Hand-over after a visit to a builder of carton-packing lines. He wants a belt-driven linear axis module, motor included, to shuttle grippers between stations. 300 a year.

- Stroke 1300 mm, horizontal, 80 mm per motor turn (his programs assume it).
- Load 25 kg, centre of mass up to 100 mm above the payload face, at 5 m/s² and up to 2.5 m/s. With 10 kg, 4 m/s.
- 20,000 km between overhauls.
- Motor: his standard 750 W, 200 V servo, 80 mm frame, 3000 rpm, 2.4 N·m (6.26 peak), shaft 19 x 40 mm.
- Body 150 mm wide, on his bed: two rows of eleven M8 threads, rows 135 mm apart, 150 mm pitch. The module may reach 80 mm past the last pair. The bed ends 50 mm past the first pair; beyond that end we may stick out 110 mm, cable plugs not counted, and hang 125 mm below the bed's face.
- Lanes stand side by side: 220 mm overall width at most.
- Payload face at most 95 mm above the bed, with M8 threads at 25 and 60 mm either side of centre, in rows 130 mm apart, and two 6 mm dowel holes.
- Two fitters lift it: 32 kg at most.
- Cardboard dust and dropped screws must stay out.
- Home and both overrun signals, 24 V NPN, replaceable from outside, on one five-pole M12 plug. A bonding screw.
- Full load may hit an end stop at 0.8 m/s without damage.
- Selling price about 2,600 dollars without amplifier.

We are a small aluminium machining shop. We can't grind anything longer than 500 mm, and assembly is by hand tools.

The designer's answer:

**What the motor has to push**

1. I allow 2.2 kg for the carriage, so 27.2 kg moves. At 5 m/s² that takes 136 N. The motor gives 2.4 N·m x 2π / 0.08 m x 0.96 = 181 N rated and 472 N peak, after belt losses. With 10 kg, reaching 4 m/s and stopping within 1.3 m takes 12.3 m/s², or 150 N. What remains has to cover friction and the inertia of rotor, pulleys and belt.

2. The load's inertia is the harder side: about 31 times the rotor's with 25 kg, 14 times with 10 kg. The amplifier needs soft gains and a braking resistor. Whether his allows 31 must be asked before release. More reduction would help, but 80 mm a turn is fixed.

**Where the motor goes**

3. On the side of the drive head, the motor's 136 mm body would start 60 mm from the centre line. With the base's other half that makes 60 + 136 + 75 = 271 mm, against 220. Lengthwise behind the head it breaks the 110 mm limit. So it lies crosswise under the head, beyond the bed's end, driving up through a short belt. A stock 355 mm belt puts the shafts 110 mm apart.

4. A 16-tooth 5M pulley would give 80 mm a turn directly. Its root diameter is 20 mm; on a 17 mm bore that leaves 1.5 mm, less than the 1.8 mm keyway. I take 20 teeth (100 mm a turn) and reduce 24:30 in the short belt.

**Guiding without long grinding**

5. Raceways ground into the base need a grinder we don't have. One central rail would stand where the return belt runs. Two bought size 15 rails, 70 mm apart, leave the middle free. Four blocks stand 92 mm apart lengthwise. The worst block carries 67 N of weight plus 125 N x 125 mm / 92 mm / 2 = 85 N from acceleration, as the load's centre lies 125 mm above the belt's pull. The rating is 7.8 kN; 20,000 km allow about 1,060 N, preload included.

6. One rail lies against its seat's flank. The other has 0.5 mm room each way, of which its screw holes allow 0.25 mm, and is tightened as the carriage leads it, so the two seats need no exact pitch.

**A light base that opens**

7. The base is extruded 6063, 1600 mm long. A 150 x 43 mm solid bar would weigh 28 kg before milling; base and covers together come to about 14 kg. Steel of the same section would break the mass limit alone.

8. The upper edges are separate extrusions. With them off, the mouth is 92 mm wide and every rail screw can be reached; with them on, the opening is 72 mm. The bed screws sit in notches outside the covers.

**Keeping the belt tight**

9. The main belt is steel-corded polyurethane, 30 mm wide, set to 480 N a strand. That is only 8 N above the 472 N peak: settling or cold can slacken a strand, so the setting must be worked out again. With the carriage near the drive end, the taut strand reaches 952 N.

10. Both belt ends lie in a toothed holder in the carriage, nine teeth under each clamp: 106 N a tooth.

11. The idler sits inside the channel. A second outside head 80 mm long would end 134 mm past the last bolts; this design ends at 67 mm. Two screws through the far plate tension its yoke, and two bolts lock it. Each 6000 bearing carries 480 N: (4.6/0.48)³ million turns x 0.12 m is about 100,000 km.

12. The C45 drive shaft runs in two 6002 bearings, 76 mm apart. The nearer one takes 960 x 52.5/76 = 663 N from the main belt. The short belt, at about 200 N a strand, adds 400 x 28.5/76 = 150 N at right angles: 680 N in all, good for about 55,000 km. At peak, 1432 N on the pulley bends the shaft with 23 N·m; on the 14.5 mm left under the keyway that is 78 MPa. The 12 mm stub outside has 9.5 mm left under its keyway, where 7.8 N·m makes 46 MPa of shear. Doubled for notches, both stay under C45's fatigue strength, roughly 250 MPa in bending and 150 in shear.

**Closing a slot that the carriage runs through**

13. Bellows closing to a tenth of their length need 1300/9 = 144 mm at each end; beside the table there are 53.5 and 93.5 mm. Instead a 0.15 mm magnetic stainless strip, 88 mm wide, lies on magnets over the 72 mm opening. It climbs over two rollers, passes through the carriage and is laid down by the caps' lips. At its 40 mm bend radius the stress is 190,000 x 0.15/80 = 356 MPa; over 20,000 km it reverses some 15 million times, so fatigue at the real radius has to be worked out.

14. This sets the table's height: belt clamps to 62.8 mm, strip at 73, cover to 80, payload face at 82.

**The last six millimetres**

15. Three fork sensors stand on brackets in an outside T-slot. The flag reaches each overrun beam 3.6 mm past the stroke; the bumpers follow at 6 mm. At a homing speed of 0.25 m/s, peak thrust stops the full load, rotor and belt in 1.9 mm; 2 ms of delay adds 0.5 mm and uses up the 2.4 mm between them. Homing must be set slower. Urethane bumpers in pairs take the harder hits.

16. The sensor leads enter a slit, run along a duct in the near cover and through the drive plate to the M12 plug in the head's back. Motor and encoder leads plug straight into the motor.

**Making, at 300 a year**

- Base, edge covers, carriage: extruded 6063. Only base and carriage are milled, on their datum faces, ends, seats, notches and recesses. The dies save most of the cutting.
- Plates, housing, yoke, belt holder and clamps: milled 6061.
- Milled edges: left sharp they can cut a fitter's hands, so the drawings have all of them broken by 0.3 mm before anodising, at the price of some handwork on each axis. The model shows this round the end plates and the housing's sides; many other edges it draws sharp, under the same note.
- Pulleys: turned from stock 5M bar, so no teeth are cut.
- Shaft and axle: turned C45 with short ground seats. Stop posts and spacers: turned free-cutting steel.
- Covers, sealing strip and its clamps, flag, brackets, pulley flanges: laser-cut sheet, folded where needed.
- Caps: moulded acetal, 2 mm walls, 1° draft. Bumpers: moulded TPU. Deflectors and rollers: machined acetal.
- Bought: motor, rails, blocks, belts, bearings, sensors, connectors, magnets, dowels, keys, screws.

**Assembly and service**

1. Screw in the rails, the second one loosely. Fit blocks and belt holder to the carriage, run it on from the drive end and tighten the second rail as it passes.
2. Build the drive head, slide it onto its dowels and screw it down. Each dowel pair has one round hole and one slot, so pitch errors don't jam it.
3. Set the idler unit and fit the reduction plate. Thread the belt through the housing's open back and clamp its ends.
4. Feed the harness through, then slide on the edge covers. Close the far end, tension the belt, lock the yoke.
5. Fit motor, pulleys and short belt. The motor slides up 7 mm to change the belt and down 3 mm to tension it.
6. Fit the deflectors, lay the strip loose, fit caps and top cover. Only then draw the strip out and clamp it; clamped earlier, it is too short and lifts off its magnets. The same order holds at every strip change, when the blocks' oil cartridges are refilled. They sit under the carriage, between the blocks, so for that the belt, idler unit and far plate come off and the carriage is run out.
7. Fit sensors and flag, then run in.

**Check against the brief**

- Stroke 1300 mm, 80 mm a turn: met.
- 25 kg at 5 m/s²: 136 N of 181 N rated; 2.5 m/s at 1875 rpm, met; friction and control gains to be tested.
- 10 kg at 4 m/s: speed met at 3000 rpm; friction to be tested.
- 20,000 km: met by guides and shaft bearings; belts, strip, its rollers and the blocks' oil supply to be tested.
- Bed holes (135 by 150 mm), 150 mm body: met. Motor: 70 mm pilot, 90 mm hole circle and 400 N of belt pull to be confirmed on his data sheet.
- Past the last bolts: 67 of 80 mm, met. Past the bed's end: 99 of 110 mm over the sockets, met. Below the bed: 109 mm, 112 of 125 with the motor fully down, met.
- Overall width: 200 of 220 mm, met.
- Payload face: 82 of 95 mm with the asked holes, met.
- Mass: 29 of 32 kg estimated; not shown until the first one is weighed.
- Dust and screws: opening covered; the gaps under table and caps, 1.5 mm at the sides and 3 mm beside the caps' lips, need wipers, not in the model yet; sealing to be tested.
- Signals, M12 plug, bonding screw: met; continuity from the screw to the other anodised parts to be measured.
- End stop at 0.8 m/s: 8.7 J, with the motor still pushing 11.1 J. I estimate 14 J for a bumper pair in 5 mm; to be tested. Posts, screws and guides must be worked out for its 2,800 N mean.
- Grinding: longest piece 134.5 of 500 mm, met. Hand tools: shrinking, pressing and staking still to be worked out.
- Price: not yet costed against 2,600 dollars; due before release. Extrusions, bought rails, pulley bar and flat sheet parts serve it.

Weak spots still open: only 0.9 mm of acetal lies under the deflectors' magnets; it needs thinner magnets or a staking trial. The caps' mould has a steep shut-off, which its maker must confirm.

One hazard I don't accept, and I hold back the release for it. Neither limits nor bumpers catch a runaway at full speed, so fast moves rely on the amplifier's position limits after homing. Only the amplifier keeps the motor to 3000 rpm: peak thrust over the whole stroke would bring 472 N x 1.3 m = 614 J against the bumpers' 14 J, so the buyer must first agree to guards that hold this at both ends and whose doors, when opened, brake the axis before its torque is cut; they take room past the lanes' ends. Until such guards stand at both ends, the need to hold a runaway is missed. The guards' strength, their room and their door switches have to be worked out with the buyer; the model below lacks them.

design.py (build123d, millimetres) builds the pieces and their assembly, and ends with product, the parts list, where each made piece names the folder of its shop programs. Part 1 of 3:

FILE: design.py
"""Belt-driven linear axis: 150 wide, 1300 stroke, 80 mm a motor turn, 750 W servo folded under the drive head.

x runs along the base from its drive end, y across it, and heights count from its underside.
Points on a face are pairs in the two axes that lie in that face, in the order x, y, z.
"""
import math

from build123d import *


def mirrored(points):
    """The points, and their images on the other side of the first axis' zero."""
    return [(side * u, *rest) for side in (1, -1) for u, *rest in points]


def symmetric(half):
    """A closed outline from its right half."""
    return [*half, *[(-u, *rest) for u, *rest in reversed(half)]]


def grid(us, vs):
    return [(u, v) for v in vs for u in us]


def both(size, about=0):
    return (about - size, about + size)


def rect(u0, u1, v0, v1, radius=0):
    return [(u0, v0, radius), (u1, v0, radius), (u1, v1, radius), (u0, v1, radius)]


def window(width, height, radius, z=0):
    return rect(*both(width / 2), *both(height / 2, z), radius)


# ---------------------------------------------------------------- sizes

ALUMINIUM, EXTRUDED, SHEET_ALUMINIUM = "aluminium 6061-T6", "aluminium 6063-T6", "aluminium 5052-H32"
RACE_STEEL, SHAFT_STEEL, TURNED_STEEL, SHEET_STEEL = "bearing steel 100Cr6", "steel C45", "free-cutting steel 11SMnPb30", "steel DC01"
STRIP_STEEL = "stainless spring steel 301"  # rolled hard, and so magnetic
ACETAL, URETHANE = "acetal (POM)", "TPU"

PITCH = {3: 0.5, 4: 0.7, 5: 0.8, 6: 1, 8: 1.25, 16: 1.5}
CORE = {3: 2.5, 4: 3.3, 5: 4.2, 6: 5, 8: 6.8}
CLEAR = {3: 3.4, 4: 4.5, 5: 5.5, 6: 6.6, 8: 9}
THREAD = {3: 8, 4: 8, 5: 14, 6: 15}  # usual depth of a blind thread
RUN_OUT = 3  # pitches drilled beyond a blind thread
COUNTERBORE = {5: (10, 5.5), 6: (11, 6.5)}
EDGE, LEAD_IN, PLASTIC_GRIP, WASHER_T = 0.3, 0.5, 0.05, 1
SAW_PLAY = 0.8  # a sawn piece is so much shorter than its room
DOWEL_D, DOWEL_L, DOWEL_SEAT, DOWEL_DEPTH = 5, 16, 4.98, 9  # ISO 2338 m6, tight in the blind seat, H7 in the plate
# Of each pair of dowels the one at +y locates the plate; the other only keeps it from turning, in a slot along the line between them
DOWEL_SLOT, FLANK_BAND = (6, 5.06), 0.02  # length and width, and what each flank may stray

STROKE, OVERTRAVEL = 1300, 6
CARRIAGE_X = 130  # table centre at the start of the stroke

# Base
BASE_L, BASE_W, BASE_H, SHOULDER = 1600, 150, 63, 43
INSERT_L = BASE_L - SAW_PLAY  # edge covers and magnet strips, between the end plates
UPPER_W = 120  # above the shoulder
FOOT_CHAMFER, SHOULDER_CHAMFER = 1, 1.5
FLANK_GROOVES, FLANK_GROOVE_W = (15.2, 30.2), 1.6
CHANNEL_W, FLOOR = 111, 10
MOUTH_W, MOUTH_Z = 92, 38  # between the lips that carry the edge covers
RELIEF_W, RELIEF = 50, 0.6  # between the two datum pads
BOLT_FIRST, BOLT_PITCH, BOLT_COUNT, BOLT_Y = 46, 150, 11, 67.5  # for ISO 4762 M8 into the machine bed
NOTCH_W, NOTCH_FLOOR = 15, 32.5
BOLT_XS = [BOLT_FIRST + k * BOLT_PITCH for k in range(BOLT_COUNT)]
BOLTS = grid(BOLT_XS, both(BOLT_Y))
END_SCREWS = grid(both(BOLT_Y), (9, 27))
END_DOWELS = mirrored([(61, 18)])
END_DOWEL_HOLE, END_DOWEL_SLOT = END_DOWELS

# Guide
RAIL_W, RAIL_H, RAIL_L, RAIL_PITCH, RAIL_COUNT, RAIL_COUNTERBORE = 15, 12.5, 1480, 60, 25, (7.5, 5.3)
RAIL_X, RAIL_Y, RAIL_Z = CARRIAGE_X + STROKE / 2, 35, 7.5
RAIL_HOLES = [((k - (RAIL_COUNT - 1) / 2) * RAIL_PITCH, 0) for k in range(RAIL_COUNT)]
RAIL_TAPS = grid([RAIL_X + x for x, _ in RAIL_HOLES], both(RAIL_Y))
RAIL_FLOAT = 0.5  # the near rail lies against its seat's inner flank; the far one has this play each way, and is tightened as the carriage leads it
RAIL_SEAT_W, RAIL_SEAT_YS = RAIL_W + 2 * RAIL_FLOAT, (RAIL_Y, -RAIL_Y - RAIL_FLOAT)
BLOCK_W, BLOCK_Z, BLOCK_STEEL_L, BLOCK_L, OILER_L = 34, (4.5, 24), 39.8, 56.8, 13.5  # heights from the rail's foot
BLOCK_X, BLOCK_HOLES, BLOCK_THREAD = 46, grid(both(13), both(13)), 6
BLOCK_GAP = 0.04  # round the rail; the four preloaded ball rows that bridge it are left out
BLOCK_SCREWS = [(x + u, y + v) for x, y in grid(both(BLOCK_X), both(RAIL_Y)) for u, v in BLOCK_HOLES]

# Edge covers
OPENING_W, LIP_T, COVER_TONGUE = 72, 3.5, 1.2
SLOT_Z, SLOT_MOUTH, SLOT_H, SLOT_LIP, SLOT_DEPTH = 58, 3.4, 5.7, 1.5, 4.5  # T-slot for DIN 562 M3 nuts
SEAM_Z, SLIT_H = 53, 3
DUCT_Y, DUCT_TOP = (53, 58.3), 53  # for the sensor leads
MAGNET_Y, MAGNET_W, MAGNET_T = 40.5, 5, 1.2
COVER_SCREW_Y = 49.5
COVER_SCREW_XS = [BASE_L / 2 + k * 250 for k in range(-3, 4)]
COUNTERSINK = 6.8

# Carriage
TABLE_L, TABLE_TOP, TABLE_BOTTOM, TABLE_R, TABLE_CHAMFER = 153, 82, 64.5, 4, 1
TABLE_W = 148
TABLE_END = TABLE_L / 2
SOLE, SOLE_W = RAIL_Z + BLOCK_Z[1], 2 * RAIL_Y + BLOCK_W  # on the blocks, between two shoulders
FOOT_W, FOOT_Z, ACCESS_D = 108, (28.5, 34.5), 8.2  # the blocks' screws bear on its top, and go in through the table
WAIST_W, WAIST_TOP, NECK_W = 86, 55, 70
TUNNEL_W, TUNNEL_TOP = 34, 33  # over the belt's return strand
TROUGH_W, TROUGH_FLOOR = 54, 46  # as extruded
HOLDER_SEAT_W, HOLDER_SEAT = 50, 45  # milled in the trough's floor
PASSAGE_W, PASSAGE_FLOOR = 90, 72  # for the sealing strip
STEP_X, STEP_FLOOR, STEP_R = 64, 69, 4.5
LEDGE_W, LEDGE = 109, 78  # carries caps and top cover
TABLE_TAPS, TABLE_THREAD, TABLE_RUN_OUT = grid((-60, -25, 25, 60), both(65)), 12, 2  # M8 for the payload; blind, so that no screw reaches the sensors
TABLE_DOWELS, TABLE_DOWEL_D, TABLE_DOWEL_DEPTH = [(-42.5, -65), (42.5, 65)], 6, 8  # H7, blind
RECESS_W, RECESS_TOP, RECESS_R = 30, 76.5, 3.2
RECESS_Y = 69
SIDE_Z = 68.5
FLAG_W, FLAG_Z, FLAG_T, FLAG_R = 15, (56, 73), 1.2, 3
FLAG_OUTLINE = symmetric([(FLAG_W / 2, FLAG_Z[0], 0.5), (FLAG_W / 2, FLAG_Z[1], FLAG_R)])
FLAG_SCREWS = mirrored([(4.5, SIDE_Z)])
PAD_X = 4  # in the far recess, for the flag when the sensors are on that flank
PAD_OUTLINE = rect(*both(FLAG_W / 2, PAD_X), FLAG_Z[0], FLAG_Z[1], FLAG_R)
PAD_Y, PAD_TAPS = RECESS_Y + FLAG_T, [(PAD_X + x, z) for x, z in FLAG_SCREWS]

# Belt holder and clamps
HOLDER_L, HOLDER_W, HOLDER_DECK, LAND_W, HOLDER_THREAD = 100, 49.8, 53.5, 31, 9
HOLDER_GROOVE_D, HOLDER_GROOVE_DEPTH = 3, 2.2
CLAMP_X, CLAMP_L, CLAMP_W, CLAMP_TOP, CLAMP_SCREW_Y = 28, 44, 49.6, 62.8, 20
CLAMP_COUNTERBORE = (7.4, 4.1)
CLAMP_CHANNEL, CLAMP_SQUEEZE = LAND_W + 0.3, 0.2
HOLDER_SCREWS = grid([0], both(CLAMP_SCREW_Y))
CLAMP_SCREWS = grid(both(13), both(CLAMP_SCREW_Y))
CLAMP_TAPS = mirrored([(CLAMP_X + x, y) for x, y in CLAMP_SCREWS])

# Caps, top cover and strip
CAP_L, CAP_NOSE, CAP_R, CAP_EDGE, CAP_WALL, DRAFT = 43.5, 73, 6, 1.5, 2, 1
CAP_W, CAP_TONGUE = 108, 13
CAP_CHIN_L, CAP_CHIN = 4, 66
CAP_LIP_T, CAP_LIP_GAP = 1.2, 0.5
LEDGE_SCREW_Y = 49.5
CAP_SCREWS = grid([-CAP_TONGUE / 2], both(LEDGE_SCREW_Y))
CAP_TAPS = mirrored([(TABLE_END + x, y) for x, y in CAP_SCREWS])
TOP_COVER_OUTLINE, TOP_COVER_T = window(TABLE_L - 2 * CAP_TONGUE - 0.6, CAP_W, 1), 2
TOP_COVER_SCREWS = grid(both(BLOCK_X), both(LEDGE_SCREW_Y))
STRIP_W, STRIP_T = 88, 0.15
STRIP_CREST, CREST_X, FOOT_X, STRIP_R = 73, 66, 117, 40  # its way over the rollers and under the caps' lips
STRIP_SEAT, SEAT_W, DIP, DIP_R = 60.5, 94, (0.5, 4.5), 1  # its sunk ends
STRIP_END, STRIP_SCREW_X, STRIP_SCREW_Y, STRIP_THREAD = 12.8, 9, 36, 6.2  # beyond the base's ends
STRIP_HOLE = 5  # wide, so that the slack is drawn out before the clamps are tightened
STRIP_CLAMP_OUTLINE, STRIP_CLAMP_HOLES, STRIP_CLAMP_T = window(7.8, STRIP_W, 1), grid([0], both(STRIP_SCREW_Y)), 1.5
ROLLER_X, ROLLER_D, ROLLER_L, ROLLER_BORE, ROLLER_PIN = 62, 10, 26, 4.1, (4, 40)
ROLLER_Z = STRIP_CREST - ROLLER_D / 2
DEFLECTOR_X, DEFLECTOR_W, DEFLECTOR_Z = (56, 118.5), 43, (55.5, 72)
DEFLECTOR_TIP, FORK_X, FORK_W = (109, 62.5), 70, ROLLER_L + 0.6
EAR_T, EAR_W, DEFLECTOR_R = 4, 69, 3.2
BELT_WAY_W, BELT_WAY_TOP = 36, 59  # clears the idler's flanges when the bumpers give
DEFLECTOR_SCREWS = mirrored([(31, 59.7)])
PULL_MAGNETS, PULL_MAGNET, MAGNET_SEAT = grid([113.7], both(12)), (6, 2), 6.1
MAGNET_SUNK, MAGNET_MOUTH, STAKE_DENT = 0.6, 5.2, (3.7, 0.35)  # their hot-staked rims

# End plates and stops
DRIVE_PLATE_T, FAR_PLATE_T, PLATE_Z = 14, 13, (1, 64)
NUT_GATE, NUT_GATE_R = 7, 2.2  # lets nuts into the T-slot
POSTS, POST_AF, POST_STUD = mirrored([(36.5, 46)]), 13, 10
BUMPER_D, BUMPER_L, STEM_D, STEM_L, BUMPER_BORE = 15, 12, 7, 6, 3  # 95 Shore A
NEAR_POST_L = CARRIAGE_X - TABLE_END - OVERTRAVEL - BUMPER_L
FAR_POST_L = BASE_L - (CARRIAGE_X + STROKE + TABLE_END + OVERTRAVEL) - BUMPER_L
STEM_TIGHT, BARB, BARB_ZS = 0.3, 0.2, (-4.5, -2.5)  # on the bumper's stem
STUD_RELIEF = (4.6, 2)
EARTH_SCREWS = [(-DRIVE_PLATE_T / 2, 18)]  # for the machine's bonding lead, on the far edge
EARTH_THREAD = 7  # stops short of the dowel hole
EARTH_WASHER = (8, 4.3, 0.5)  # its teeth, which bite through the anodising, are drawn flat

# Belts and pulleys, HTD 5M
BELT_PITCH, PITCH_LINE, BELT_BACK, TOOTH_H, TOOTH_R = 5, 0.57, 1.5, 2.06, 1.49
MAIN_TEETH, IDLER_TEETH, MOTOR_TEETH, DRIVEN_TEETH = 20, 24, 24, 30
MAIN_BELT_W, SHORT_BELT_W = 30, 20
GROOVE_DEPTH, GROOVE_R, GROOVE_FLAT, GROOVE_FLARE, TIP_R = 2.16, 1.5, 0.1, 6, 0.48  # the round 5M groove of stock pulley bar
FLANGE_T, FLANGE_RISE, FLANGE_SEAT = 1, 2.1, 3  # rim over the tooth tips, seat under them
STAKE_W, STAKE_T = 0.5, 0.5
PULLEY_FACE, IDLER_FACE, DRIVE_FACE = 21, 32, 33
HUB_L, HUB_SLIT, CROSS_SLIT, HUB_SEAT = 13.5, 2, (1, 2.2), 5  # slit clamp hubs take the reversing torque; the keys back them up
MOTOR_HUB, DRIVEN_HUB = (32.5, 3, 12.5, 6), (30, 5, 10, 9)  # diameter; the screw's size, its distance from the axis and its counterbore
PULLEY_L = PULLEY_FACE + 2 * (FLANGE_T + STAKE_T)
HUB_END = PULLEY_L / 2 + HUB_L
HUB_SCREW_Z = (PULLEY_L / 2 + CROSS_SLIT[1] + HUB_END) / 2


def tip_d(teeth):
    return teeth * BELT_PITCH / math.pi - 2 * PITCH_LINE


def seat_d(teeth):
    return round(tip_d(teeth) - 2 * FLANGE_SEAT, 1)


# Drive head; pieces of it have their origin on the drive axis
HOUSING, HOUSING_CHAMFER, DRIVE_Z, CENTRES = 80, 1.5, 41, 110
HOUSING_W = 120
DRIVE_X = -DRIVE_PLATE_T - HOUSING / 2
PLUG_D = 28
PLUG_T, PLUG_TIGHT, SHOULDER_BORE = 4, 0.06, 26
DRIVE_BEARING, BEARING_YS = (15, 32, 9), (-28, 48)  # 6002
BELT_WINDOW = (37, 36, 4.2)  # width, height and corner in the plate
BELT_POCKET = (37, 43, 6.5)  # right through the housing: the belt's end is turned round the pulley by hand, from behind
BACK_RECESS, BACK_DEPTH, BACK_R, END_COVER_T = (-57, 29, -31, 31), 15, 6.5, 2  # holds the end cover and the connector
BACK_FLOOR = BACK_DEPTH - HOUSING / 2
END_COVER_OUTLINE = rect(*[edge - math.copysign(0.3, edge) for edge in BACK_RECESS], BACK_R)
END_COVER_SCREWS = grid((BACK_RECESS[0] + BACK_R, BACK_RECESS[1] - BACK_R), both(BACK_RECESS[3] - BACK_R))
HOUSING_SCREWS = grid(both(26), (-23, 12))
HOUSING_DOWELS = mirrored([(44, -14)])
HOUSING_DOWEL_HOLE, HOUSING_DOWEL_SLOT = [(y, DRIVE_Z + z) for y, z in HOUSING_DOWELS]  # in the drive plate
JOURNAL_D, COLLAR_D, SHANK_D, NECK_D, STUB_D = 15.01, 20, 16.9, 14.8, 12  # drive shaft
PULLEY_BORE, PULLEY_TIGHT = 17, 0.03  # the drive pulley is shrunk on, over a key
DRIVE_KEY, MOTOR_KEY = (4, 18, 2.5, 1.8), (6, 25, 3.5, 2.8)  # DIN 6885 A: width, length, depth in shaft and in hub
BOX_W, BOX_Z = 79, (-CENTRES - HOUSING / 2, HOUSING / 2)
BOX_T, BOX_R, BOX_GAP, BOX_DEPTH = 1.5, 1.5, 0.5, 49
REDUCTION_T, SPIGOT_BORE, PULLEY_HOLE = 8, 27, 46
MOTOR_SLIDE = (-3, 7)  # down to tension the short belt, up to change it
REDUCTION_Y = HOUSING_W / 2
REDUCTION_FACE = REDUCTION_Y + REDUCTION_T
END_FLOAT = 0.2  # of drive shaft and idler, so that no tolerance loads their bearings
SPIGOT_D, SPIGOT_Y = DRIVE_BEARING[1] - 0.04, BEARING_YS[1] + DRIVE_BEARING[2] + END_FLOAT
REDUCTION_OUTLINE = rect(*both(BOX_W / 2 - BOX_T - BOX_GAP), BOX_Z[0] + BOX_T + BOX_GAP, BOX_Z[1] - BOX_T - BOX_GAP, 2)
REDUCTION_SCREWS = grid(both(31), both(31))
PILLARS, PILLAR_L, PILLAR_STUD = grid(both(31), (14, -141)), 40, 7
SHOULDER_Y = REDUCTION_FACE + 1
PULLEY_Y = SHOULDER_Y + PULLEY_L / 2
SHAFT_END = PULLEY_Y + HUB_END
CENTRE_DEPTH = 2.8  # 60 degree centre holes
UNDERCUT_W = 1.5  # at the shaft's shoulders: radius and start of each
UNDERCUTS = [(7.2, BEARING_YS[0] + DRIVE_BEARING[2] - UNDERCUT_W), (8.2, -DRIVE_FACE / 2), (7.2, BEARING_YS[1]), (5.7, SHOULDER_Y)]

# Motor: 80 frame, pilot 70, four holes on a 90 circle, shaft 19 x 40
MOTOR, MOTOR_R, MOTOR_PCD, PILOT_D, PILOT_L, MOTOR_SHAFT_D, MOTOR_SHAFT_L = 80, 3, 90, 70, 3, 19, 40
MOTOR_FLANGE, MOTOR_STATOR, MOTOR_BRACKET, MOTOR_L, MOTOR_KEY_Y = 10, 96, 114, 136, 25.5
MOTOR_SCREWS = grid(both(MOTOR_PCD / 2 * math.sqrt(0.5)), both(MOTOR_PCD / 2 * math.sqrt(0.5)))
ROTOR_D, STATOR_D, AIR_GAP, ROTOR_Y = 40, 74, 0.5, (-86, -22)
WINDING_D, WINDING_Y, MOTOR_BORE = (44, 68), (-94, -14), 36
MOTOR_BEARING, MOTOR_BEARING_YS, MOTOR_HUB_D, MOTOR_ROOM_Y = (20, 42, 12), (-112, -12), 48, (-110, -12)  # 6004
ENCODER_ROOM, ENCODER_D, ENCODER_Y, ENCODER_T, CODE_DISC_D, CODE_DISC_Y = (60, 19), 44, -124, 1.6, 30, (-123, -122)
MOTOR_RELIEF, MOTOR_NOTCH, MOTOR_BOLT = 26, (31.5, 17.3), (35.8, 21.6)
ENCODER_PAD, POWER_PAD = ((-MOTOR_L, -MOTOR_BRACKET), (-1, 25.5), 2.5), ((-113, -97), (-26, -1), 4)  # y, z and height
ENCODER_SOCKET, POWER_SOCKET, SOCKET_H = (16, 20, 7), (14, 15, 4), 5  # sides and poles
ENCODER_WAY, POWER_WAY, WAY_D = (-125, 12), (-105, -12.5), 9  # the sockets' middles, and the holes under them
EARTH_WAY = (POWER_WAY[0] - 3, POWER_WAY[1])
MOTOR_PLATE_TOP = 50
MOTOR_PLATE_T, PILOT_DEPTH = 12, 3.5
MOTOR_PLATE_OUTLINE = symmetric([(MOTOR / 2, -MOTOR / 2, MOTOR_R), (MOTOR / 2, MOTOR_PLATE_TOP, 0.5)])
SLIDE_SCREWS = grid(both(28), both(13))
MOTOR_Y = REDUCTION_Y - MOTOR_PLATE_T
BED_Z = CENTRES + MOTOR / 2 - DRIVE_Z  # the base's underside over the motor's

# Idler unit
IDLER_X, IDLER_Z = DRIVE_X + 1620, DRIVE_Z - (tip_d(IDLER_TEETH) - tip_d(MAIN_TEETH)) / 2  # the upper strand lies level
IDLER_BEARING, IDLER_BORE, IDLER_SEAT_D, IDLER_SEAT_Y = (10, 26, 8), 22, 25.98, 8  # 6000 with C3 play, in P7 seats: 100 000 km at 480 N a strand
BELT_LEAN = math.degrees(math.atan2(DRIVE_Z - IDLER_Z, IDLER_X - DRIVE_X))
YOKE_X, YOKE_W, YOKE_GAP, YOKE_FLOOR, YOKE_TOP, CHEEK_X = (-31, 29), 56, 38, 16, 49, -12
YOKE_BOLT_X, YOKE_BOLT_Y, ADJUST = -21, 22, 3
YOKE_TAPS = grid([IDLER_X + YOKE_BOLT_X], both(YOKE_BOLT_Y))
CHEEK_Y = (YOKE_W + YOKE_GAP) / 4
TENSION_SCREWS, TENSION_THREAD = mirrored([(CHEEK_Y, IDLER_Z)]), 17
AXLE_D, AXLE_FLAT, AXLE_FLAT_W, SET_SCREW = 9.99, 4.4, 6, 4
SPACER_D, SPACER_BORE = 13, 10.1
SPACER_L = (YOKE_GAP - END_FLOAT) / 2 - IDLER_SEAT_Y - IDLER_BEARING[2]

# Sensors: near limit, home and far limit, each by the end of its bracket and the way its plug points
SENSORS = [(CARRIAGE_X - 0.1, -1), (CARRIAGE_X + 0.1, 1), (CARRIAGE_X + STROKE + 0.1, 1)]
BRACKET_L, BRACKET_TOP, SHELF_Z, BRACKET_SCREWS = 52, 61.5, 48, both(22.5)
BRACKET_T, BRACKET_R, SHELF_W = 1.5, 1, 17.5
SENSOR_Y = -RECESS_Y - FLAG_T / 2
SENSOR_W, SENSOR_GAP, SENSOR_HOLES = 13.6, 5, grid([3.7], both(3.5))  # EE-SX674 pattern
TAB_T, FORK, FORK_H, BODY_END, BODY_H, PIN_END, PIN_Z = 2, (7.5, 14.5), 15.5, 22, 6.5, 30.5, 3.2
PIN_YS, PIN_SIZE = [2.54 * (k - 1.5) for k in range(4)], (1, 0.6)
SHELF_HOLES = mirrored([(BRACKET_L / 2 - x, SENSOR_Y + UPPER_W / 2 + y) for x, y in SENSOR_HOLES])
SENSOR_PLUG_END, LEAD_D = 31.5, 2.5
LEAD_ZS = [SHOULDER + 1.4 + k * 2.7 for k in range(3)]  # stacked in the duct
LEAD_WINDOW = rect(-57, -47.5, 42, 59, 3.2)  # in the drive plate; the sensors' plugs pass it
SOCKET, LEAD_BORE = (-43.5, 9.5), 23  # the M12 connector, and the room behind it for its nut and the harness' splices
CONNECTOR_HOLE, CONNECTOR_THREAD, CONNECTOR_L = 16.2, 8, 13  # M16 x 1.5

SCREWS = {  # standard, size and length
    "Edge cover screw": ("ISO10642", 3, 25),
    "End screw": ("ISO4762", 5, 20),
    "Earth screw": ("ISO7380", 4, 6),
    "Strip screw": ("ISO7380", 3, 6),
    "Rail screw": ("ISO4762", 4, 14),
    "Block screw": ("ISO7380", 4, 8),
    "Holder screw": ("ISO4762", 5, 16),
    "Clamp screw": ("ISO4762", 4, 12),
    "Deflector screw": ("ISO4762", 3, 10),
    "Ledge screw": ("ISO7380", 3, 8),
    "Flag screw": ("ISO7380", 3, 6),
    "Housing screw": ("ISO4762", 6, 20),
    "Reduction screw": ("ISO4762", 5, 20),
    "End cover screw": ("ISO7380", 4, 8),
    "Driven hub screw": ("ISO4762", DRIVEN_HUB[1], 16),
    "Motor hub screw": ("ISO4762", MOTOR_HUB[1], 12),
    "Motor plate screw": ("ISO4762", 5, 16),
    "Motor screw": ("ISO4762", 6, 20),
    "Reduction cover screw": ("ISO7380", 4, 8),
    "Axle set screw": ("ISO4026", SET_SCREW, 6),
    "Yoke screw": ("ISO4762", 5, 16),
    "Tension screw": ("ISO4762", 5, 25),
    "Bracket screw": ("ISO7380", 3, 5),
    "Sensor screw": ("ISO7380", 3, 6),
}


# ---------------------------------------------------------------- features

FROM_FOOT = (Align.CENTER, Align.CENTER, Align.MIN)
FROM_TOP = (Align.CENTER, Align.CENTER, Align.MAX)


def direction(way):
    return [(1 if way[0] == "+" else -1) * (way[1] == name) for name in "XYZ"]


def point_on(way, level, point):
    k = "XYZ".index(way[1])
    return [*point[:k], level, *point[k:]]


def on(way, level, points):
    """Places on the face that looks along way at that level, with z out of the face."""
    return [Plane(point_on(way, level, p), x_dir=direction("+Y" if way[1] == "X" else "+X"), z_dir=direction(way)).location for p in points]


def across(y):
    """The x-z plane at y; it extrudes toward -y."""
    return Plane.XZ.offset(-y)


class Outline(BaseSketchObject):
    """A polygon of corners (u, v) or (u, v, radius)."""

    def __init__(self, corners, mode=Mode.ADD):
        face = Face(Wire.make_polygon([corner[:2] for corner in corners]))
        for u, v, radius in (corner for corner in corners if any(corner[2:])):
            face = face.fillet_2d(radius, [face.vertices().sort_by_distance((u, v, 0))[0]])
        super().__init__(face if face.normal_at().Z > 0 else -face, mode=mode)


class Bore(BasePartObject):
    """A round hole into a face, with a lead-in if given."""

    def __init__(self, d, depth, lead_in=0):
        tool = Solid.make_cylinder(d / 2, depth, Plane.XY.offset(-depth))
        if lead_in:
            tool += Solid.make_cone(d / 2, d / 2 + lead_in, lead_in, Plane.XY.offset(-lead_in))
        super().__init__(tool, mode=Mode.SUBTRACT)


class Tapped(BasePartObject):
    """A blind metric thread at its major diameter, over the rest of its core hole."""

    def __init__(self, size, depth=None, run_out=RUN_OUT):
        depth = depth or THREAD[size]
        drilled = depth + run_out * PITCH[size]
        tool = Solid.make_cylinder(size / 2, depth, Plane.XY.offset(-depth)) + Solid.make_cylinder(CORE[size] / 2, drilled, Plane.XY.offset(-drilled))
        super().__init__(tool, mode=Mode.SUBTRACT)


# ---------------------------------------------------------------- base

def base_section(stock=0):
    """The extrusion, with stock on the datum pads and in the rail seats."""
    flank, wall, mouth = BASE_W / 2, CHANNEL_W / 2, MOUTH_W / 2
    vee, seat = FLANK_GROOVE_W / 2, RAIL_SEAT_W / 2 - stock
    grooves = [p for z in FLANK_GROOVES for p in ((flank, z - vee), (flank - vee, z), (flank, z + vee))]
    seats = [p for y in RAIL_SEAT_YS for p in ((y + seat, FLOOR), (y + seat, RAIL_Z + stock), (y - seat, RAIL_Z + stock), (y - seat, FLOOR))]
    half = [
        (RELIEF_W / 2, RELIEF), (RELIEF_W / 2 + RELIEF + stock, -stock), (flank - FOOT_CHAMFER - stock, -stock), (flank, FOOT_CHAMFER), *grooves,
        (flank, SHOULDER - SHOULDER_CHAMFER), (flank - SHOULDER_CHAMFER, SHOULDER), (mouth, SHOULDER, 0.5),
        (mouth, MOUTH_Z, 0.5), (wall, MOUTH_Z, 2), (wall, FLOOR, 1.5)]
    return [*half, *seats, *symmetric(half)[len(half):]]


def make_base():
    with BuildPart() as base:
        with BuildSketch(Plane.YZ):
            Outline(base_section())
        extrude(amount=BASE_L)
        with BuildSketch(Plane.XY.offset(NOTCH_FLOOR)):
            with Locations(*grid(BOLT_XS, both(BOLT_Y + NOTCH_W / 2))):
                SlotCenterToCenter(NOTCH_W, NOTCH_W, rotation=90)
        extrude(amount=SHOULDER - NOTCH_FLOOR, mode=Mode.SUBTRACT)
        with Locations(*on("+Z", NOTCH_FLOOR, BOLTS)):
            Bore(CLEAR[8], NOTCH_FLOOR)
        with Locations(*on("+Z", SHOULDER, grid(COVER_SCREW_XS, both(COVER_SCREW_Y)))):
            Bore(3, SHOULDER - MOUTH_Z)
        with Locations(*on("+Z", RAIL_Z, RAIL_TAPS)):
            Bore(4, RAIL_Z)
        with Locations(*on("+Z", FLOOR, YOKE_TAPS)):
            Bore(5, FLOOR)
        with Locations(*on("-X", 0, END_SCREWS), *on("+X", BASE_L, END_SCREWS)):
            Tapped(5)
        with Locations(*on("-X", 0, END_DOWELS), *on("+X", BASE_L, END_DOWELS)):
            Bore(DOWEL_SEAT, DOWEL_DEPTH)
    return base.part


def edge_cover_section():
    inner, outer, lip = MOUTH_W / 2, UPPER_W / 2, OPENING_W / 2
    tongue, seam = 1.5, 0.5
    mouth, room, magnet = both(SLOT_MOUTH / 2, SLOT_Z), both(SLOT_H / 2, SLOT_Z), both(MAGNET_W / 2 + 0.2, MAGNET_Y)
    return [
        (inner - tongue, SHOULDER - COVER_TONGUE, 0.5), (inner - 0.1, SHOULDER - COVER_TONGUE, 0.5), (inner - 0.1, SHOULDER), (DUCT_Y[0], SHOULDER),
        (DUCT_Y[0], DUCT_TOP, 1), (DUCT_Y[1], DUCT_TOP, 1), (DUCT_Y[1], SHOULDER + SLIT_H, 0.5), (outer, SHOULDER + SLIT_H, 0.5),
        (outer, SEAM_Z - seam), (outer - seam, SEAM_Z), (outer, SEAM_Z + seam),
        (outer, mouth[0]), (outer - SLOT_LIP, mouth[0]), (outer - SLOT_LIP, room[0]), (outer - SLOT_DEPTH, room[0]),
        (outer - SLOT_DEPTH, room[1]), (outer - SLOT_LIP, room[1]), (outer - SLOT_LIP, mouth[1]), (outer, mouth[1]),
        (outer, BASE_H, 1.5), (magnet[1], BASE_H), (magnet[1], BASE_H - MAGNET_T), (magnet[0], BASE_H - MAGNET_T), (magnet[0], BASE_H),
        (lip, BASE_H, 0.5), (lip, BASE_H - LIP_T, 0.5), (inner, BASE_H - LIP_T, 2), (inner, SHOULDER + 3), (inner - tongue, SHOULDER + tongue)]


def make_edge_cover():
    with BuildPart() as cover:
        with BuildSketch(Plane.YZ.offset(SAW_PLAY / 2)):
            Outline(edge_cover_section())
        extrude(amount=INSERT_L)
        with Locations(*on("+Z", BASE_H, grid(COVER_SCREW_XS, [COVER_SCREW_Y]))):
            Bore(CLEAR[3], BASE_H - SHOULDER, (COUNTERSINK - CLEAR[3]) / 2)
    return cover.part


def end_plate_outline():
    return symmetric([
        (BASE_W / 2 - FOOT_CHAMFER, PLATE_Z[0]), (BASE_W / 2, PLATE_Z[0] + FOOT_CHAMFER),
        (BASE_W / 2, SHOULDER - SHOULDER_CHAMFER), (BASE_W / 2 - SHOULDER_CHAMFER, SHOULDER),
        (UPPER_W / 2, SHOULDER), (UPPER_W / 2, PLATE_Z[1]), (SEAT_W / 2, PLATE_Z[1]), (SEAT_W / 2, STRIP_SEAT)])


def end_plate(outward, thickness):
    """What both end plates have; x = 0 lies against the base."""
    side = direction(outward)[0]
    with BuildPart() as plate:
        with BuildSketch(Plane.YZ):
            Outline(end_plate_outline())
        extrude(amount=side * thickness)
        chamfer(plate.edges().filter_by(Axis.X, reverse=True), EDGE)
        with Locations(*on(outward, side * thickness, END_SCREWS)):
            Bore(CLEAR[5], thickness)
            Bore(*COUNTERBORE[5])
        with Locations(*on(outward, side * thickness, [END_DOWEL_HOLE])):
            Bore(DOWEL_D, thickness)
        with BuildSketch(Plane.YZ):
            with Locations(END_DOWEL_SLOT):
                SlotOverall(*DOWEL_SLOT)
        extrude(amount=side * thickness, mode=Mode.SUBTRACT)
        with Locations(*on(outward, side * thickness, POSTS)):
            Bore(6, thickness)
        with Locations(*on("+Z", STRIP_SEAT, grid([side * STRIP_SCREW_X], both(STRIP_SCREW_Y)))):
            Tapped(3, STRIP_THREAD)
    return plate.part


def about_drive(points):
    """Points of the housing's face, on the plate that it is screwed to."""
    return [(y, z + DRIVE_Z) for y, z in points]


def make_drive_plate():
    with BuildPart() as plate:
        add(end_plate("-X", DRIVE_PLATE_T))
        with BuildSketch(Plane.YZ):
            Outline(window(*BELT_WINDOW, DRIVE_Z))
            Outline(LEAD_WINDOW)
            with Locations(HOUSING_DOWEL_SLOT):
                SlotOverall(*DOWEL_SLOT)
        extrude(amount=-DRIVE_PLATE_T, mode=Mode.SUBTRACT)
        with Locations(*on("+X", 0, about_drive(HOUSING_SCREWS))):
            Bore(CLEAR[6], DRIVE_PLATE_T)
            Bore(*COUNTERBORE[6])
        with Locations(*on("+X", 0, [HOUSING_DOWEL_HOLE])):
            Bore(DOWEL_D, DRIVE_PLATE_T)
        with Locations(*on("+Y", BASE_W / 2, EARTH_SCREWS)):
            Tapped(4, EARTH_THREAD)
    return plate.part


def make_far_plate():
    with BuildPart() as plate:
        add(end_plate("+X", FAR_PLATE_T))
        with Locations(*on("+X", FAR_PLATE_T, TENSION_SCREWS)):
            Bore(CLEAR[5], FAR_PLATE_T)
            Bore(*COUNTERBORE[5])
        with BuildSketch(across(UPPER_W / 2), across(SLOT_DEPTH - UPPER_W / 2)):
            Outline(window(2 * NUT_GATE, NUT_GATE, NUT_GATE_R, SLOT_Z))
        extrude(amount=SLOT_DEPTH, mode=Mode.SUBTRACT)
    return plate.part


def stop_post(length):
    """A hexagon post on an M6 stud, with a socket for the bumper's stem."""
    relief_d, relief_l = STUD_RELIEF
    with BuildPart() as post:
        with BuildSketch():
            RegularPolygon(POST_AF / 2, 6, major_radius=False)
        extrude(amount=length)
        with BuildSketch(Plane.XZ):
            Outline([(0, 0), (0, -POST_STUD), (3 - LEAD_IN, -POST_STUD), (3, LEAD_IN - POST_STUD), (3, -relief_l), (relief_d / 2, -relief_l), (relief_d / 2, 0)])
        revolve(axis=Axis.Z)
        with Locations((0, 0, length)):
            Bore(STEM_D, STEM_L + 1, LEAD_IN)
    return post.part


def make_near_post():
    return stop_post(NEAR_POST_L)


def make_far_post():
    return stop_post(FAR_POST_L)


def make_bumper():
    stem = (STEM_D + STEM_TIGHT) / 2
    barbs = [p for z in BARB_ZS for p in ((stem, z - 3 * BARB), (stem + BARB, z), (stem, z + BARB))]
    with BuildPart() as bumper:
        with BuildSketch(Plane.XZ):
            Outline([(BUMPER_BORE / 2 - 0.3, -STEM_L), (STEM_D / 2 - LEAD_IN, -STEM_L), *barbs, (stem, 0),
                     (BUMPER_D / 2, 0), (BUMPER_D / 2, 3), (BUMPER_D / 2 - 1, BUMPER_L, 1), (BUMPER_BORE / 2 + 0.5, BUMPER_L), (BUMPER_BORE / 2, 0)])
        revolve(axis=Axis.Z)
    return bumper.part


# ---------------------------------------------------------------- carriage

def carriage_section(stock=0):
    """The extrusion, with stock on the table's top, ledges and sides, on the sole and in the belt holder's seat."""
    shoulder, seat = SOLE_W / 2 - stock, HOLDER_SEAT_W / 2 - stock
    return symmetric([
        (TUNNEL_W / 2, TUNNEL_TOP, 1), (TUNNEL_W / 2, SOLE - stock), (shoulder, SOLE - stock), (shoulder, FOOT_Z[0]), (FOOT_W / 2, FOOT_Z[0], 0.5), (FOOT_W / 2, FOOT_Z[1], 1),
        (WAIST_W / 2, FOOT_Z[1], 0.8), (WAIST_W / 2, WAIST_TOP, 1), (NECK_W / 2, WAIST_TOP, 2), (NECK_W / 2, TABLE_BOTTOM, 1),
        (TABLE_W / 2 + stock, TABLE_BOTTOM), (TABLE_W / 2 + stock, TABLE_TOP + stock), (LEDGE_W / 2, TABLE_TOP + stock), (LEDGE_W / 2, LEDGE + stock),
        (PASSAGE_W / 2, LEDGE + stock), (PASSAGE_W / 2, PASSAGE_FLOOR), (TROUGH_W / 2, PASSAGE_FLOOR, 1), (TROUGH_W / 2, TROUGH_FLOOR, 0.8),
        (seat, TROUGH_FLOOR), (seat, HOLDER_SEAT + stock)])


def make_carriage():
    with BuildPart() as carriage:
        with BuildSketch():
            RectangleRounded(TABLE_L, TABLE_W, TABLE_R)
        extrude(amount=TABLE_TOP)
        chamfer(carriage.edges().group_by(Axis.Z)[-1], TABLE_CHAMFER)
        with BuildSketch(Plane.YZ):
            Outline(carriage_section())
        extrude(amount=TABLE_END, both=True, mode=Mode.INTERSECT)
        with BuildSketch(Plane.XY.offset(STEP_FLOOR)):
            with Locations(*mirrored([(TABLE_END, 0)])):
                RectangleRounded(2 * (TABLE_END - STEP_X), PASSAGE_W, STEP_R)
        extrude(amount=PASSAGE_FLOOR - STEP_FLOOR, mode=Mode.SUBTRACT)
        with BuildSketch(across(TABLE_W / 2), across(-RECESS_Y)):
            Outline(rect(*both(RECESS_W / 2), WAIST_TOP, RECESS_TOP, RECESS_R))
        extrude(amount=TABLE_W / 2 - RECESS_Y, mode=Mode.SUBTRACT)
        with BuildSketch(across(PAD_Y)):
            Outline(PAD_OUTLINE)
            Outline(rect(*both(RECESS_W / 2), TABLE_BOTTOM, RECESS_TOP), mode=Mode.INTERSECT)
        extrude(amount=PAD_Y - RECESS_Y)
        with Locations(*on("+Z", TABLE_TOP, TABLE_TAPS)):
            Tapped(8, TABLE_THREAD, TABLE_RUN_OUT)
        with Locations(*on("+Z", TABLE_TOP, TABLE_DOWELS)):
            Bore(TABLE_DOWEL_D, TABLE_DOWEL_DEPTH, EDGE)
        with Locations(*on("+Z", LEDGE, CAP_TAPS + TOP_COVER_SCREWS), *on("-Y", -RECESS_Y, FLAG_SCREWS), *on("+Y", PAD_Y, PAD_TAPS)):
            Tapped(3)
        with Locations(*on("+X", TABLE_END, DEFLECTOR_SCREWS), *on("-X", -TABLE_END, DEFLECTOR_SCREWS)):
            Tapped(3)
        with Locations(*on("+Z", HOLDER_SEAT, HOLDER_SCREWS)):
            Tapped(5, HOLDER_THREAD)
        with Locations(*on("+Z", LEDGE, BLOCK_SCREWS)):
            Bore(ACCESS_D, LEDGE - FOOT_Z[1])
            Bore(CLEAR[4], LEDGE - SOLE)
    return carriage.part


def flat_piece(corners, holes, size, thickness):
    """A piece of sheet with clearance holes for screws of that size."""
    with BuildPart() as piece:
        with BuildSketch():
            Outline(corners)
            with Locations(*holes):
                Circle(CLEAR[size] / 2, mode=Mode.SUBTRACT)
        extrude(amount=thickness)
    return piece.part


BELT_LAND = DRIVE_Z + tip_d(MAIN_TEETH) / 2  # the toothed side of the upper strand
CLAMP_ROOF = BELT_LAND + BELT_BACK - CLAMP_SQUEEZE
HOLDER_GROOVES = [(k + 0.5) * BELT_PITCH - HOLDER_L / 2 for k in range(HOLDER_L // BELT_PITCH)]
DRIVE_PHASE, IDLER_PHASE = [(CARRIAGE_X + HOLDER_GROOVES[0] - x) % BELT_PITCH for x in (DRIVE_X, IDLER_X)]  # of the upper strand's teeth, from each axis
DRIVE_TURN, IDLER_TURN = 360 * DRIVE_PHASE / (MAIN_TEETH * BELT_PITCH), 360 * IDLER_PHASE / (IDLER_TEETH * BELT_PITCH)


def make_belt_holder():
    with BuildPart() as holder:
        with BuildSketch(Plane.YZ):
            Outline(symmetric([(HOLDER_W / 2 - LEAD_IN, HOLDER_SEAT), (HOLDER_W / 2, HOLDER_SEAT + LEAD_IN), (HOLDER_W / 2, HOLDER_DECK), (LAND_W / 2, HOLDER_DECK), (LAND_W / 2, BELT_LAND)]))
        extrude(amount=HOLDER_L / 2, both=True)
        with BuildSketch(Plane.XZ):
            with Locations(*grid(HOLDER_GROOVES, [BELT_LAND])):
                SlotOverall(2 * HOLDER_GROOVE_DEPTH, HOLDER_GROOVE_D, rotation=90)
        extrude(amount=LAND_W / 2, both=True, mode=Mode.SUBTRACT)
        with Locations(*on("+Z", HOLDER_DECK, HOLDER_SCREWS)):
            Bore(CLEAR[5], HOLDER_DECK - HOLDER_SEAT)
        with Locations(*on("+Z", HOLDER_DECK, CLAMP_TAPS)):
            Bore(4, HOLDER_DECK - HOLDER_SEAT)
    return holder.part


def make_belt_clamp():
    with BuildPart() as clamp:
        with BuildSketch(Plane.YZ):
            Outline(symmetric([(CLAMP_CHANNEL / 2, CLAMP_ROOF), (CLAMP_CHANNEL / 2, HOLDER_DECK), (CLAMP_W / 2, HOLDER_DECK), (CLAMP_W / 2, CLAMP_TOP)]))
        extrude(amount=CLAMP_L / 2, both=True)
        with Locations(*on("+Z", CLAMP_TOP, CLAMP_SCREWS)):
            Bore(CLEAR[4], CLAMP_TOP - HOLDER_DECK)
            Bore(*CLAMP_COUNTERBORE)
    return clamp.part


def deflector_plan():
    half = [(FORK_W / 2, FORK_X, DEFLECTOR_R), (FORK_W / 2, DEFLECTOR_X[0]), (DEFLECTOR_W / 2, DEFLECTOR_X[0], 1),
            (DEFLECTOR_W / 2, TABLE_END, DEFLECTOR_R), (EAR_W / 2, TABLE_END), (EAR_W / 2, TABLE_END + EAR_T),
            (DEFLECTOR_W / 2, TABLE_END + EAR_T, DEFLECTOR_R), (DEFLECTOR_W / 2, DEFLECTOR_X[1], DEFLECTOR_R)]
    return [(x, y, *radius) for y, x, *radius in symmetric(half)]


def make_deflector(staked=True):
    """A ramp under the strip: its roller lifts the strip, and the magnets in its tip help the cap's lip to lay it down."""
    bottom, top = DEFLECTOR_Z
    with BuildPart() as deflector:
        with BuildSketch(Plane.XY.offset(bottom)):
            Outline(deflector_plan())
        extrude(amount=top - bottom)
        with BuildSketch(Plane.XZ):
            Outline([(CREST_X, top), DEFLECTOR_TIP, (DEFLECTOR_X[1], DEFLECTOR_TIP[1]), (DEFLECTOR_X[1], top)])
        extrude(amount=EAR_W / 2, both=True, mode=Mode.SUBTRACT)
        with BuildSketch(Plane.XY.offset(bottom)):
            Outline(rect(*DEFLECTOR_X, *both(BELT_WAY_W / 2)))
        extrude(amount=BELT_WAY_TOP - bottom, mode=Mode.SUBTRACT)
        with Locations(*on("+X", TABLE_END + EAR_T, DEFLECTOR_SCREWS)):
            Bore(CLEAR[3], EAR_T)
        with Locations(*on("+Y", DEFLECTOR_W / 2, [(ROLLER_X, ROLLER_Z)])):
            Bore(ROLLER_PIN[0] - PLASTIC_GRIP, DEFLECTOR_W)
        with Locations(*on("+Z", DEFLECTOR_TIP[1] - MAGNET_SUNK, PULL_MAGNETS)):
            Bore(MAGNET_SEAT, PULL_MAGNET[1])
        with Locations(*on("+Z", DEFLECTOR_TIP[1], PULL_MAGNETS)):
            Bore(MAGNET_MOUTH if staked else MAGNET_SEAT, MAGNET_SUNK)
            if staked:
                Torus(*STAKE_DENT, mode=Mode.SUBTRACT)
    return deflector.part


def sleeve(outside, bore, length, lead_in=0):
    with BuildPart() as piece:
        with BuildSketch():
            Circle(outside / 2)
            Circle(bore / 2, mode=Mode.SUBTRACT)
        extrude(amount=length)
        if lead_in:
            chamfer(piece.edges().filter_by(GeomType.CIRCLE).group_by(SortBy.RADIUS)[-1], lead_in)
    return piece.part


def make_roller():
    return sleeve(ROLLER_D, ROLLER_BORE, ROLLER_L, LEAD_IN)


def cap_hood(wall=0):
    """The cap's outer body, or the room inside its wall; x = 0 is the table's end."""
    top, half, nose = LEDGE + CAP_WALL - wall, CAP_W / 2 - wall, CAP_L - wall
    back = -2 * CAP_TONGUE
    with BuildPart() as hood:
        with BuildSketch(Plane.XY.offset(TABLE_BOTTOM)):
            Outline([(back, -half), (nose, -half, CAP_R - wall), (nose, half, CAP_R - wall), (back, half)])
        extrude(amount=top - TABLE_BOTTOM, taper=DRAFT)
        with BuildSketch(Plane.XZ):
            Outline([(-CAP_TONGUE, TABLE_BOTTOM), (CAP_L, TABLE_BOTTOM), (CAP_L, CAP_NOSE - wall), (0, top), (-CAP_TONGUE, top)])
        extrude(amount=CAP_W, both=True, mode=Mode.INTERSECT)
        fillet([e for e in hood.edges() if e.bounding_box().min.Z > CAP_CHIN and (abs(e.center().Y) > 1 or e.center().X > 1)], CAP_EDGE - wall / 2)
    return hood.part


def make_cap():
    lean = (LEDGE - TABLE_BOTTOM) * math.tan(math.radians(DRAFT))
    chin = CAP_L - CAP_CHIN_L
    with BuildPart() as cap:
        add(cap_hood())
        add(cap_hood(CAP_WALL), mode=Mode.SUBTRACT)
        with BuildSketch(Plane.XZ):
            Outline([(-CAP_TONGUE, TABLE_BOTTOM), (lean, TABLE_BOTTOM), (0, LEDGE), (-CAP_TONGUE, LEDGE)])
            Outline(rect(chin, CAP_L, TABLE_BOTTOM, CAP_CHIN))
        extrude(amount=CAP_W, both=True, mode=Mode.SUBTRACT)
        with BuildSketch(Plane.XY.offset(BASE_H + STRIP_T + CAP_LIP_GAP)):  # the lip that lays the strip down and wipes it
            Outline(rect(chin - CAP_LIP_T, chin, *both(STRIP_W / 2)))
        extrude(amount=CAP_NOSE - BASE_H - CAP_WALL / 2, taper=DRAFT * -0.5)
        with Locations(*on("+Z", LEDGE + CAP_WALL, CAP_SCREWS)):
            Bore(CLEAR[3], CAP_WALL)
    return cap.part


def make_top_cover():
    return flat_piece(TOP_COVER_OUTLINE, TOP_COVER_SCREWS, 3, TOP_COVER_T)


def make_flag():
    return flat_piece(FLAG_OUTLINE, FLAG_SCREWS, 3, FLAG_T)


# ---------------------------------------------------------------- sealing strip

STRIP_SCREWS = grid((-STRIP_SCREW_X, BASE_L + STRIP_SCREW_X), both(STRIP_SCREW_Y))
STRIP_PATH = [  # its underside: x, z and the radius there
    (-STRIP_END, STRIP_SEAT, 0), (-DIP[1], STRIP_SEAT, DIP_R), (-DIP[0], BASE_H, DIP_R),
    (CARRIAGE_X - FOOT_X, BASE_H, STRIP_R), (CARRIAGE_X - CREST_X, STRIP_CREST, STRIP_R),
    (CARRIAGE_X + CREST_X, STRIP_CREST, STRIP_R), (CARRIAGE_X + FOOT_X, BASE_H, STRIP_R),
    (BASE_L + DIP[0], BASE_H, DIP_R), (BASE_L + DIP[1], STRIP_SEAT, DIP_R), (BASE_L + STRIP_END, STRIP_SEAT, 0)]


def make_strip():
    with BuildPart() as strip:
        with BuildSketch(Plane.XZ):
            with BuildLine():
                FilletPolyline([p[:2] for p in STRIP_PATH], radius=[p[2] for p in STRIP_PATH[1:-1]])
                offset(amount=STRIP_T, side=Side.LEFT)
            make_face()
        extrude(amount=STRIP_W / 2, both=True)
        with Locations(*on("+Z", STRIP_SEAT + STRIP_T, STRIP_SCREWS)):
            Bore(STRIP_HOLE, STRIP_T)
    return strip.part


def make_strip_clamp():
    return flat_piece(STRIP_CLAMP_OUTLINE, STRIP_CLAMP_HOLES, 3, STRIP_CLAMP_T)

# ---------------------------------------------------------------- drive head

def make_housing():
    half, side = HOUSING / 2, HOUSING_W / 2
    with BuildPart() as housing:
        Box(HOUSING, HOUSING_W, HOUSING)
        chamfer(housing.edges().filter_by(Axis.Y), HOUSING_CHAMFER)
        chamfer(housing.edges().filter_by(Axis.Y, reverse=True), EDGE)
        with Locations(*on("+Y", side, [(0, 0)])):
            Bore(DRIVE_BEARING[1], side - BEARING_YS[0], LEAD_IN)
        with Locations(*on("-Y", -side, [(0, 0)])):
            Bore(PLUG_D, PLUG_T, EDGE)
            Bore(SHOULDER_BORE, side)
        with BuildSketch(Plane.YZ.offset(BACK_FLOOR)):
            Outline(rect(*BACK_RECESS, BACK_R))
        extrude(amount=-BACK_DEPTH, mode=Mode.SUBTRACT)
        with BuildSketch(Plane.YZ):
            Outline(window(*BELT_POCKET))
            with Locations(SOCKET):
                Circle(LEAD_BORE / 2)
        extrude(amount=half, both=True, mode=Mode.SUBTRACT)
        with Locations(*on("+X", half, HOUSING_SCREWS)):
            Tapped(6)
        with Locations(*on("+X", half, HOUSING_DOWELS)):
            Bore(DOWEL_SEAT, DOWEL_DEPTH)
        with Locations(*on("+Y", side, REDUCTION_SCREWS)):
            Tapped(5)
        with Locations(*on("-X", BACK_FLOOR, END_COVER_SCREWS)):
            Tapped(4)
    return housing.part


def make_end_cover():
    with BuildPart() as cover:
        add(flat_piece(END_COVER_OUTLINE, END_COVER_SCREWS, 4, END_COVER_T))
        with Locations(*on("+Z", END_COVER_T, [SOCKET])):
            Bore(CONNECTOR_HOLE, END_COVER_T)
    return cover.part


def make_plug():
    with BuildPart() as plug:
        Cylinder((PLUG_D + PLUG_TIGHT) / 2, PLUG_T, align=FROM_FOOT)
        chamfer(plug.edges().group_by(Axis.Z)[-1], LEAD_IN)
    return plug.part


def shaft_profile(stock=0):
    """Radius and place along the drive shaft, with stock on its journals and on the pulley's seat."""
    journal, seat = JOURNAL_D / 2 + stock, (PULLEY_BORE + PULLEY_TIGHT) / 2 + stock
    collar, shank, neck, stub = COLLAR_D / 2, SHANK_D / 2, NECK_D / 2, (STUB_D - 0.02) / 2
    near, far = BEARING_YS
    width = DRIVE_BEARING[2]
    return [
        (journal - LEAD_IN, near), (journal, near + LEAD_IN), (journal, near + width), (collar, near + width), (collar, -DRIVE_FACE / 2),
        (seat, -DRIVE_FACE / 2), (seat, DRIVE_FACE / 2), (shank, DRIVE_FACE / 2 + 1), (shank, far), (journal, far), (journal, far + width),
        (neck, far + width + 1), (neck, SHOULDER_Y), (stub, SHOULDER_Y), (stub, SHAFT_END - LEAD_IN), (stub - LEAD_IN, SHAFT_END)]


SHAFT_KEYS = [(STUB_D, PULLEY_Y), (PULLEY_BORE, 0)]  # diameter and place


def make_drive_shaft():
    width, length, depth, _ = DRIVE_KEY
    mouth = CENTRE_DEPTH * math.tan(math.radians(30))
    with BuildPart() as shaft:
        with BuildSketch(Plane.XZ):
            Outline([(0, BEARING_YS[0] + CENTRE_DEPTH), (mouth, BEARING_YS[0]), *shaft_profile(), (mouth, SHAFT_END), (0, SHAFT_END - CENTRE_DEPTH)])
            for radius, start in UNDERCUTS:
                Outline(rect(radius, COLLAR_D / 2, start, start + UNDERCUT_W), mode=Mode.SUBTRACT)
        revolve(axis=Axis.Z)
        for d, z in SHAFT_KEYS:
            with BuildSketch(Plane.YZ.offset(d / 2 - depth)):
                with Locations((0, z)):
                    SlotOverall(length, width, rotation=90)
            extrude(amount=width, mode=Mode.SUBTRACT)
    return shaft.part


def pulley_section(teeth, turn=0):
    """The corners of 5M pulley bar; one groove lies at that angle from +x."""
    tip, flare, half_pitch = tip_d(teeth) / 2, math.radians(GROOVE_FLARE), math.pi / teeth
    root, root_half = tip - GROOVE_DEPTH, GROOVE_FLAT / 2 + GROOVE_R * math.tan(math.pi / 4 - flare / 2)
    flank = (tip - root * math.cos(half_pitch) - root_half * math.sin(half_pitch)) / math.cos(half_pitch - flare)
    side = [(root, root_half, GROOVE_R), (root + flank * math.cos(flare), root_half + flank * math.sin(flare), TIP_R)]
    groove = [(u, -v, radius) for u, v, radius in reversed(side)] + side
    angles = [math.radians(turn) + 2 * k * half_pitch for k in range(teeth)]
    return [(u * math.cos(a) - v * math.sin(a), u * math.sin(a) + v * math.cos(a), radius) for a in angles for u, v, radius in groove]


def pulley_bar(teeth, length, turn=0):
    corners = pulley_section(teeth, turn)
    with BuildPart() as bar:
        with BuildSketch():
            with BuildLine():
                FilletPolyline([c[:2] for c in corners], radius=[c[2] for c in corners], close=True)
            make_face()
        extrude(amount=length / 2, both=True)
    return bar.part


def flanged_wheel(teeth, face, stake_l=None):
    """A pulley's body, its seats staked over the flanges, or with stake_l still plain and so much longer than the flanges need."""
    with BuildPart() as wheel:
        add(pulley_bar(teeth, face))
        Cylinder(seat_d(teeth) / 2, face + 2 * (FLANGE_T + (stake_l or 0)))
        if not stake_l:
            with Locations(*[(0, 0, z) for z in both(face / 2 + FLANGE_T + STAKE_T / 2)]):
                Cylinder(seat_d(teeth) / 2 + STAKE_W, STAKE_T)
    return wheel.part


def keyed(wheel, bore, key):
    """The wheel with its bore, led in at both ends, and a keyway on +x."""
    width, _, _, depth = key
    start, end = wheel.bounding_box().min.Z, wheel.bounding_box().max.Z
    with BuildPart() as pulley:
        add(wheel)
        with Locations(*on("-Z", start, [(0, 0)]), *on("+Z", end, [(0, 0)])):
            Bore(bore, end - start, EDGE)
        with BuildSketch(Plane.XY.offset(start)):
            Outline(rect(0, bore / 2 + depth, *both(width / 2)))
        extrude(amount=end - start, mode=Mode.SUBTRACT)
    return pulley.part


def clamp_pulley(wheel, bore, key, hub):
    """The wheel with a hub on +z, slit opposite the keyway and half cut free, so that its screw draws it onto the shaft."""
    hub_d, size, offset, counterbore = hub
    slit_start, slit_end = (PULLEY_L / 2 + z for z in CROSS_SLIT)
    with BuildPart() as blank:
        add(wheel)
        Cylinder(hub_d / 2, HUB_END, align=FROM_FOOT)
    with BuildPart() as pulley:
        add(keyed(blank.part, bore, key))
        with BuildSketch(Plane.YZ):
            Outline(rect(*both(hub_d / 2), slit_start, slit_end))
            Outline(rect(*both(HUB_SLIT / 2), slit_start, HUB_END))
        extrude(amount=-hub_d, mode=Mode.SUBTRACT)
        with Locations(*on("-Y", -hub_d / 2, [(-offset, HUB_SCREW_Z)])):
            Bore(counterbore, hub_d / 2 - HUB_SEAT)
            Bore(CLEAR[size], hub_d / 2)
            Bore(size, hub_d)
    return pulley.part


def make_drive_pulley():
    return keyed(pulley_bar(MAIN_TEETH, DRIVE_FACE, DRIVE_TURN), PULLEY_BORE, DRIVE_KEY)


def make_motor_pulley():
    """Without flanges, so that the short belt slides onto it."""
    return clamp_pulley(pulley_bar(MOTOR_TEETH, PULLEY_L), MOTOR_SHAFT_D, MOTOR_KEY, MOTOR_HUB)


def make_driven_pulley(stake_l=None):
    return clamp_pulley(flanged_wheel(DRIVEN_TEETH, PULLEY_FACE, stake_l), STUB_D, DRIVE_KEY, DRIVEN_HUB)


def flange_diameters(teeth):
    return round(tip_d(teeth) + 2 * FLANGE_RISE), seat_d(teeth) + 0.2


def flange(teeth):
    return sleeve(*flange_diameters(teeth), FLANGE_T)


def make_driven_flange():
    return flange(DRIVEN_TEETH)


def about_motor(points):
    """Points about the motor's axis, on the reduction plate."""
    return [(x, z - CENTRES) for x, z in points]


def make_reduction_plate():
    with BuildPart() as plate:
        with BuildSketch(across(REDUCTION_FACE)):
            Outline(REDUCTION_OUTLINE)
            for points, width in (([(0, 0)], PULLEY_HOLE), (SLIDE_SCREWS, CLEAR[5])):
                with Locations((0, sum(MOTOR_SLIDE) / 2)), Locations(*about_motor(points)):
                    SlotCenterToCenter(MOTOR_SLIDE[1] - MOTOR_SLIDE[0], width, rotation=90, mode=Mode.SUBTRACT)
        extrude(amount=REDUCTION_T)
        with Locations(*on("-Y", REDUCTION_Y, [(0, 0)])):
            Cylinder(SPIGOT_D / 2, REDUCTION_Y - SPIGOT_Y, align=FROM_FOOT)
        chamfer(plate.edges().group_by(Axis.Y)[0], LEAD_IN)
        with Locations(*on("+Y", REDUCTION_FACE, [(0, 0)])):
            Bore(SPIGOT_BORE, REDUCTION_FACE - SPIGOT_Y)
        with Locations(*on("+Y", REDUCTION_FACE, REDUCTION_SCREWS)):
            Bore(CLEAR[5], REDUCTION_T)
        with Locations(*on("+Y", REDUCTION_FACE, PILLARS)):
            Bore(4, REDUCTION_T)
    return plate.part


def make_motor_plate():
    """y = 0 lies against the motor's flange."""
    with BuildPart() as plate:
        with BuildSketch(across(MOTOR_PLATE_T)):
            Outline(MOTOR_PLATE_OUTLINE)
            Circle(PULLEY_HOLE / 2, mode=Mode.SUBTRACT)
        extrude(amount=MOTOR_PLATE_T)
        with Locations(*on("-Y", 0, [(0, 0)])):
            Bore(PILOT_D, PILOT_DEPTH, LEAD_IN)
        with Locations(*on("-Y", 0, MOTOR_SCREWS)):
            Bore(6, MOTOR_PLATE_T)
        with Locations(*on("-Y", 0, SLIDE_SCREWS)):
            Bore(5, MOTOR_PLATE_T)
    return plate.part


COVER_SIZE = (BOX_W, BOX_Z[1] - BOX_Z[0])
COVER_HOLES = [(x, z - sum(BOX_Z) / 2) for x, z in PILLARS]


def make_reduction_cover():
    """A folded tray, lying on its face; its walls close to BOX_GAP at the corners."""
    bend = BOX_T + BOX_R
    with BuildPart() as cover:
        for plane, span, length in ((Plane.XZ, *COVER_SIZE), (Plane.YZ, *COVER_SIZE[::-1])):
            with BuildSketch(plane):
                Outline(symmetric([(span / 2, 0, bend), (span / 2, BOX_DEPTH), (span / 2 - BOX_T, BOX_DEPTH), (span / 2 - BOX_T, BOX_T, BOX_R)]))
            extrude(amount=length / 2 - bend, both=True)
            with BuildSketch(plane):
                with Locations(*mirrored([((span - BOX_T) / 2, bend)])):
                    Rectangle(BOX_T, BOX_DEPTH - bend, align=(Align.CENTER, Align.MIN))
            extrude(amount=length / 2 - BOX_T - BOX_GAP, both=True)
        with Locations(*on("+Z", BOX_T, COVER_HOLES)):
            Bore(CLEAR[4], BOX_T)
    return cover.part
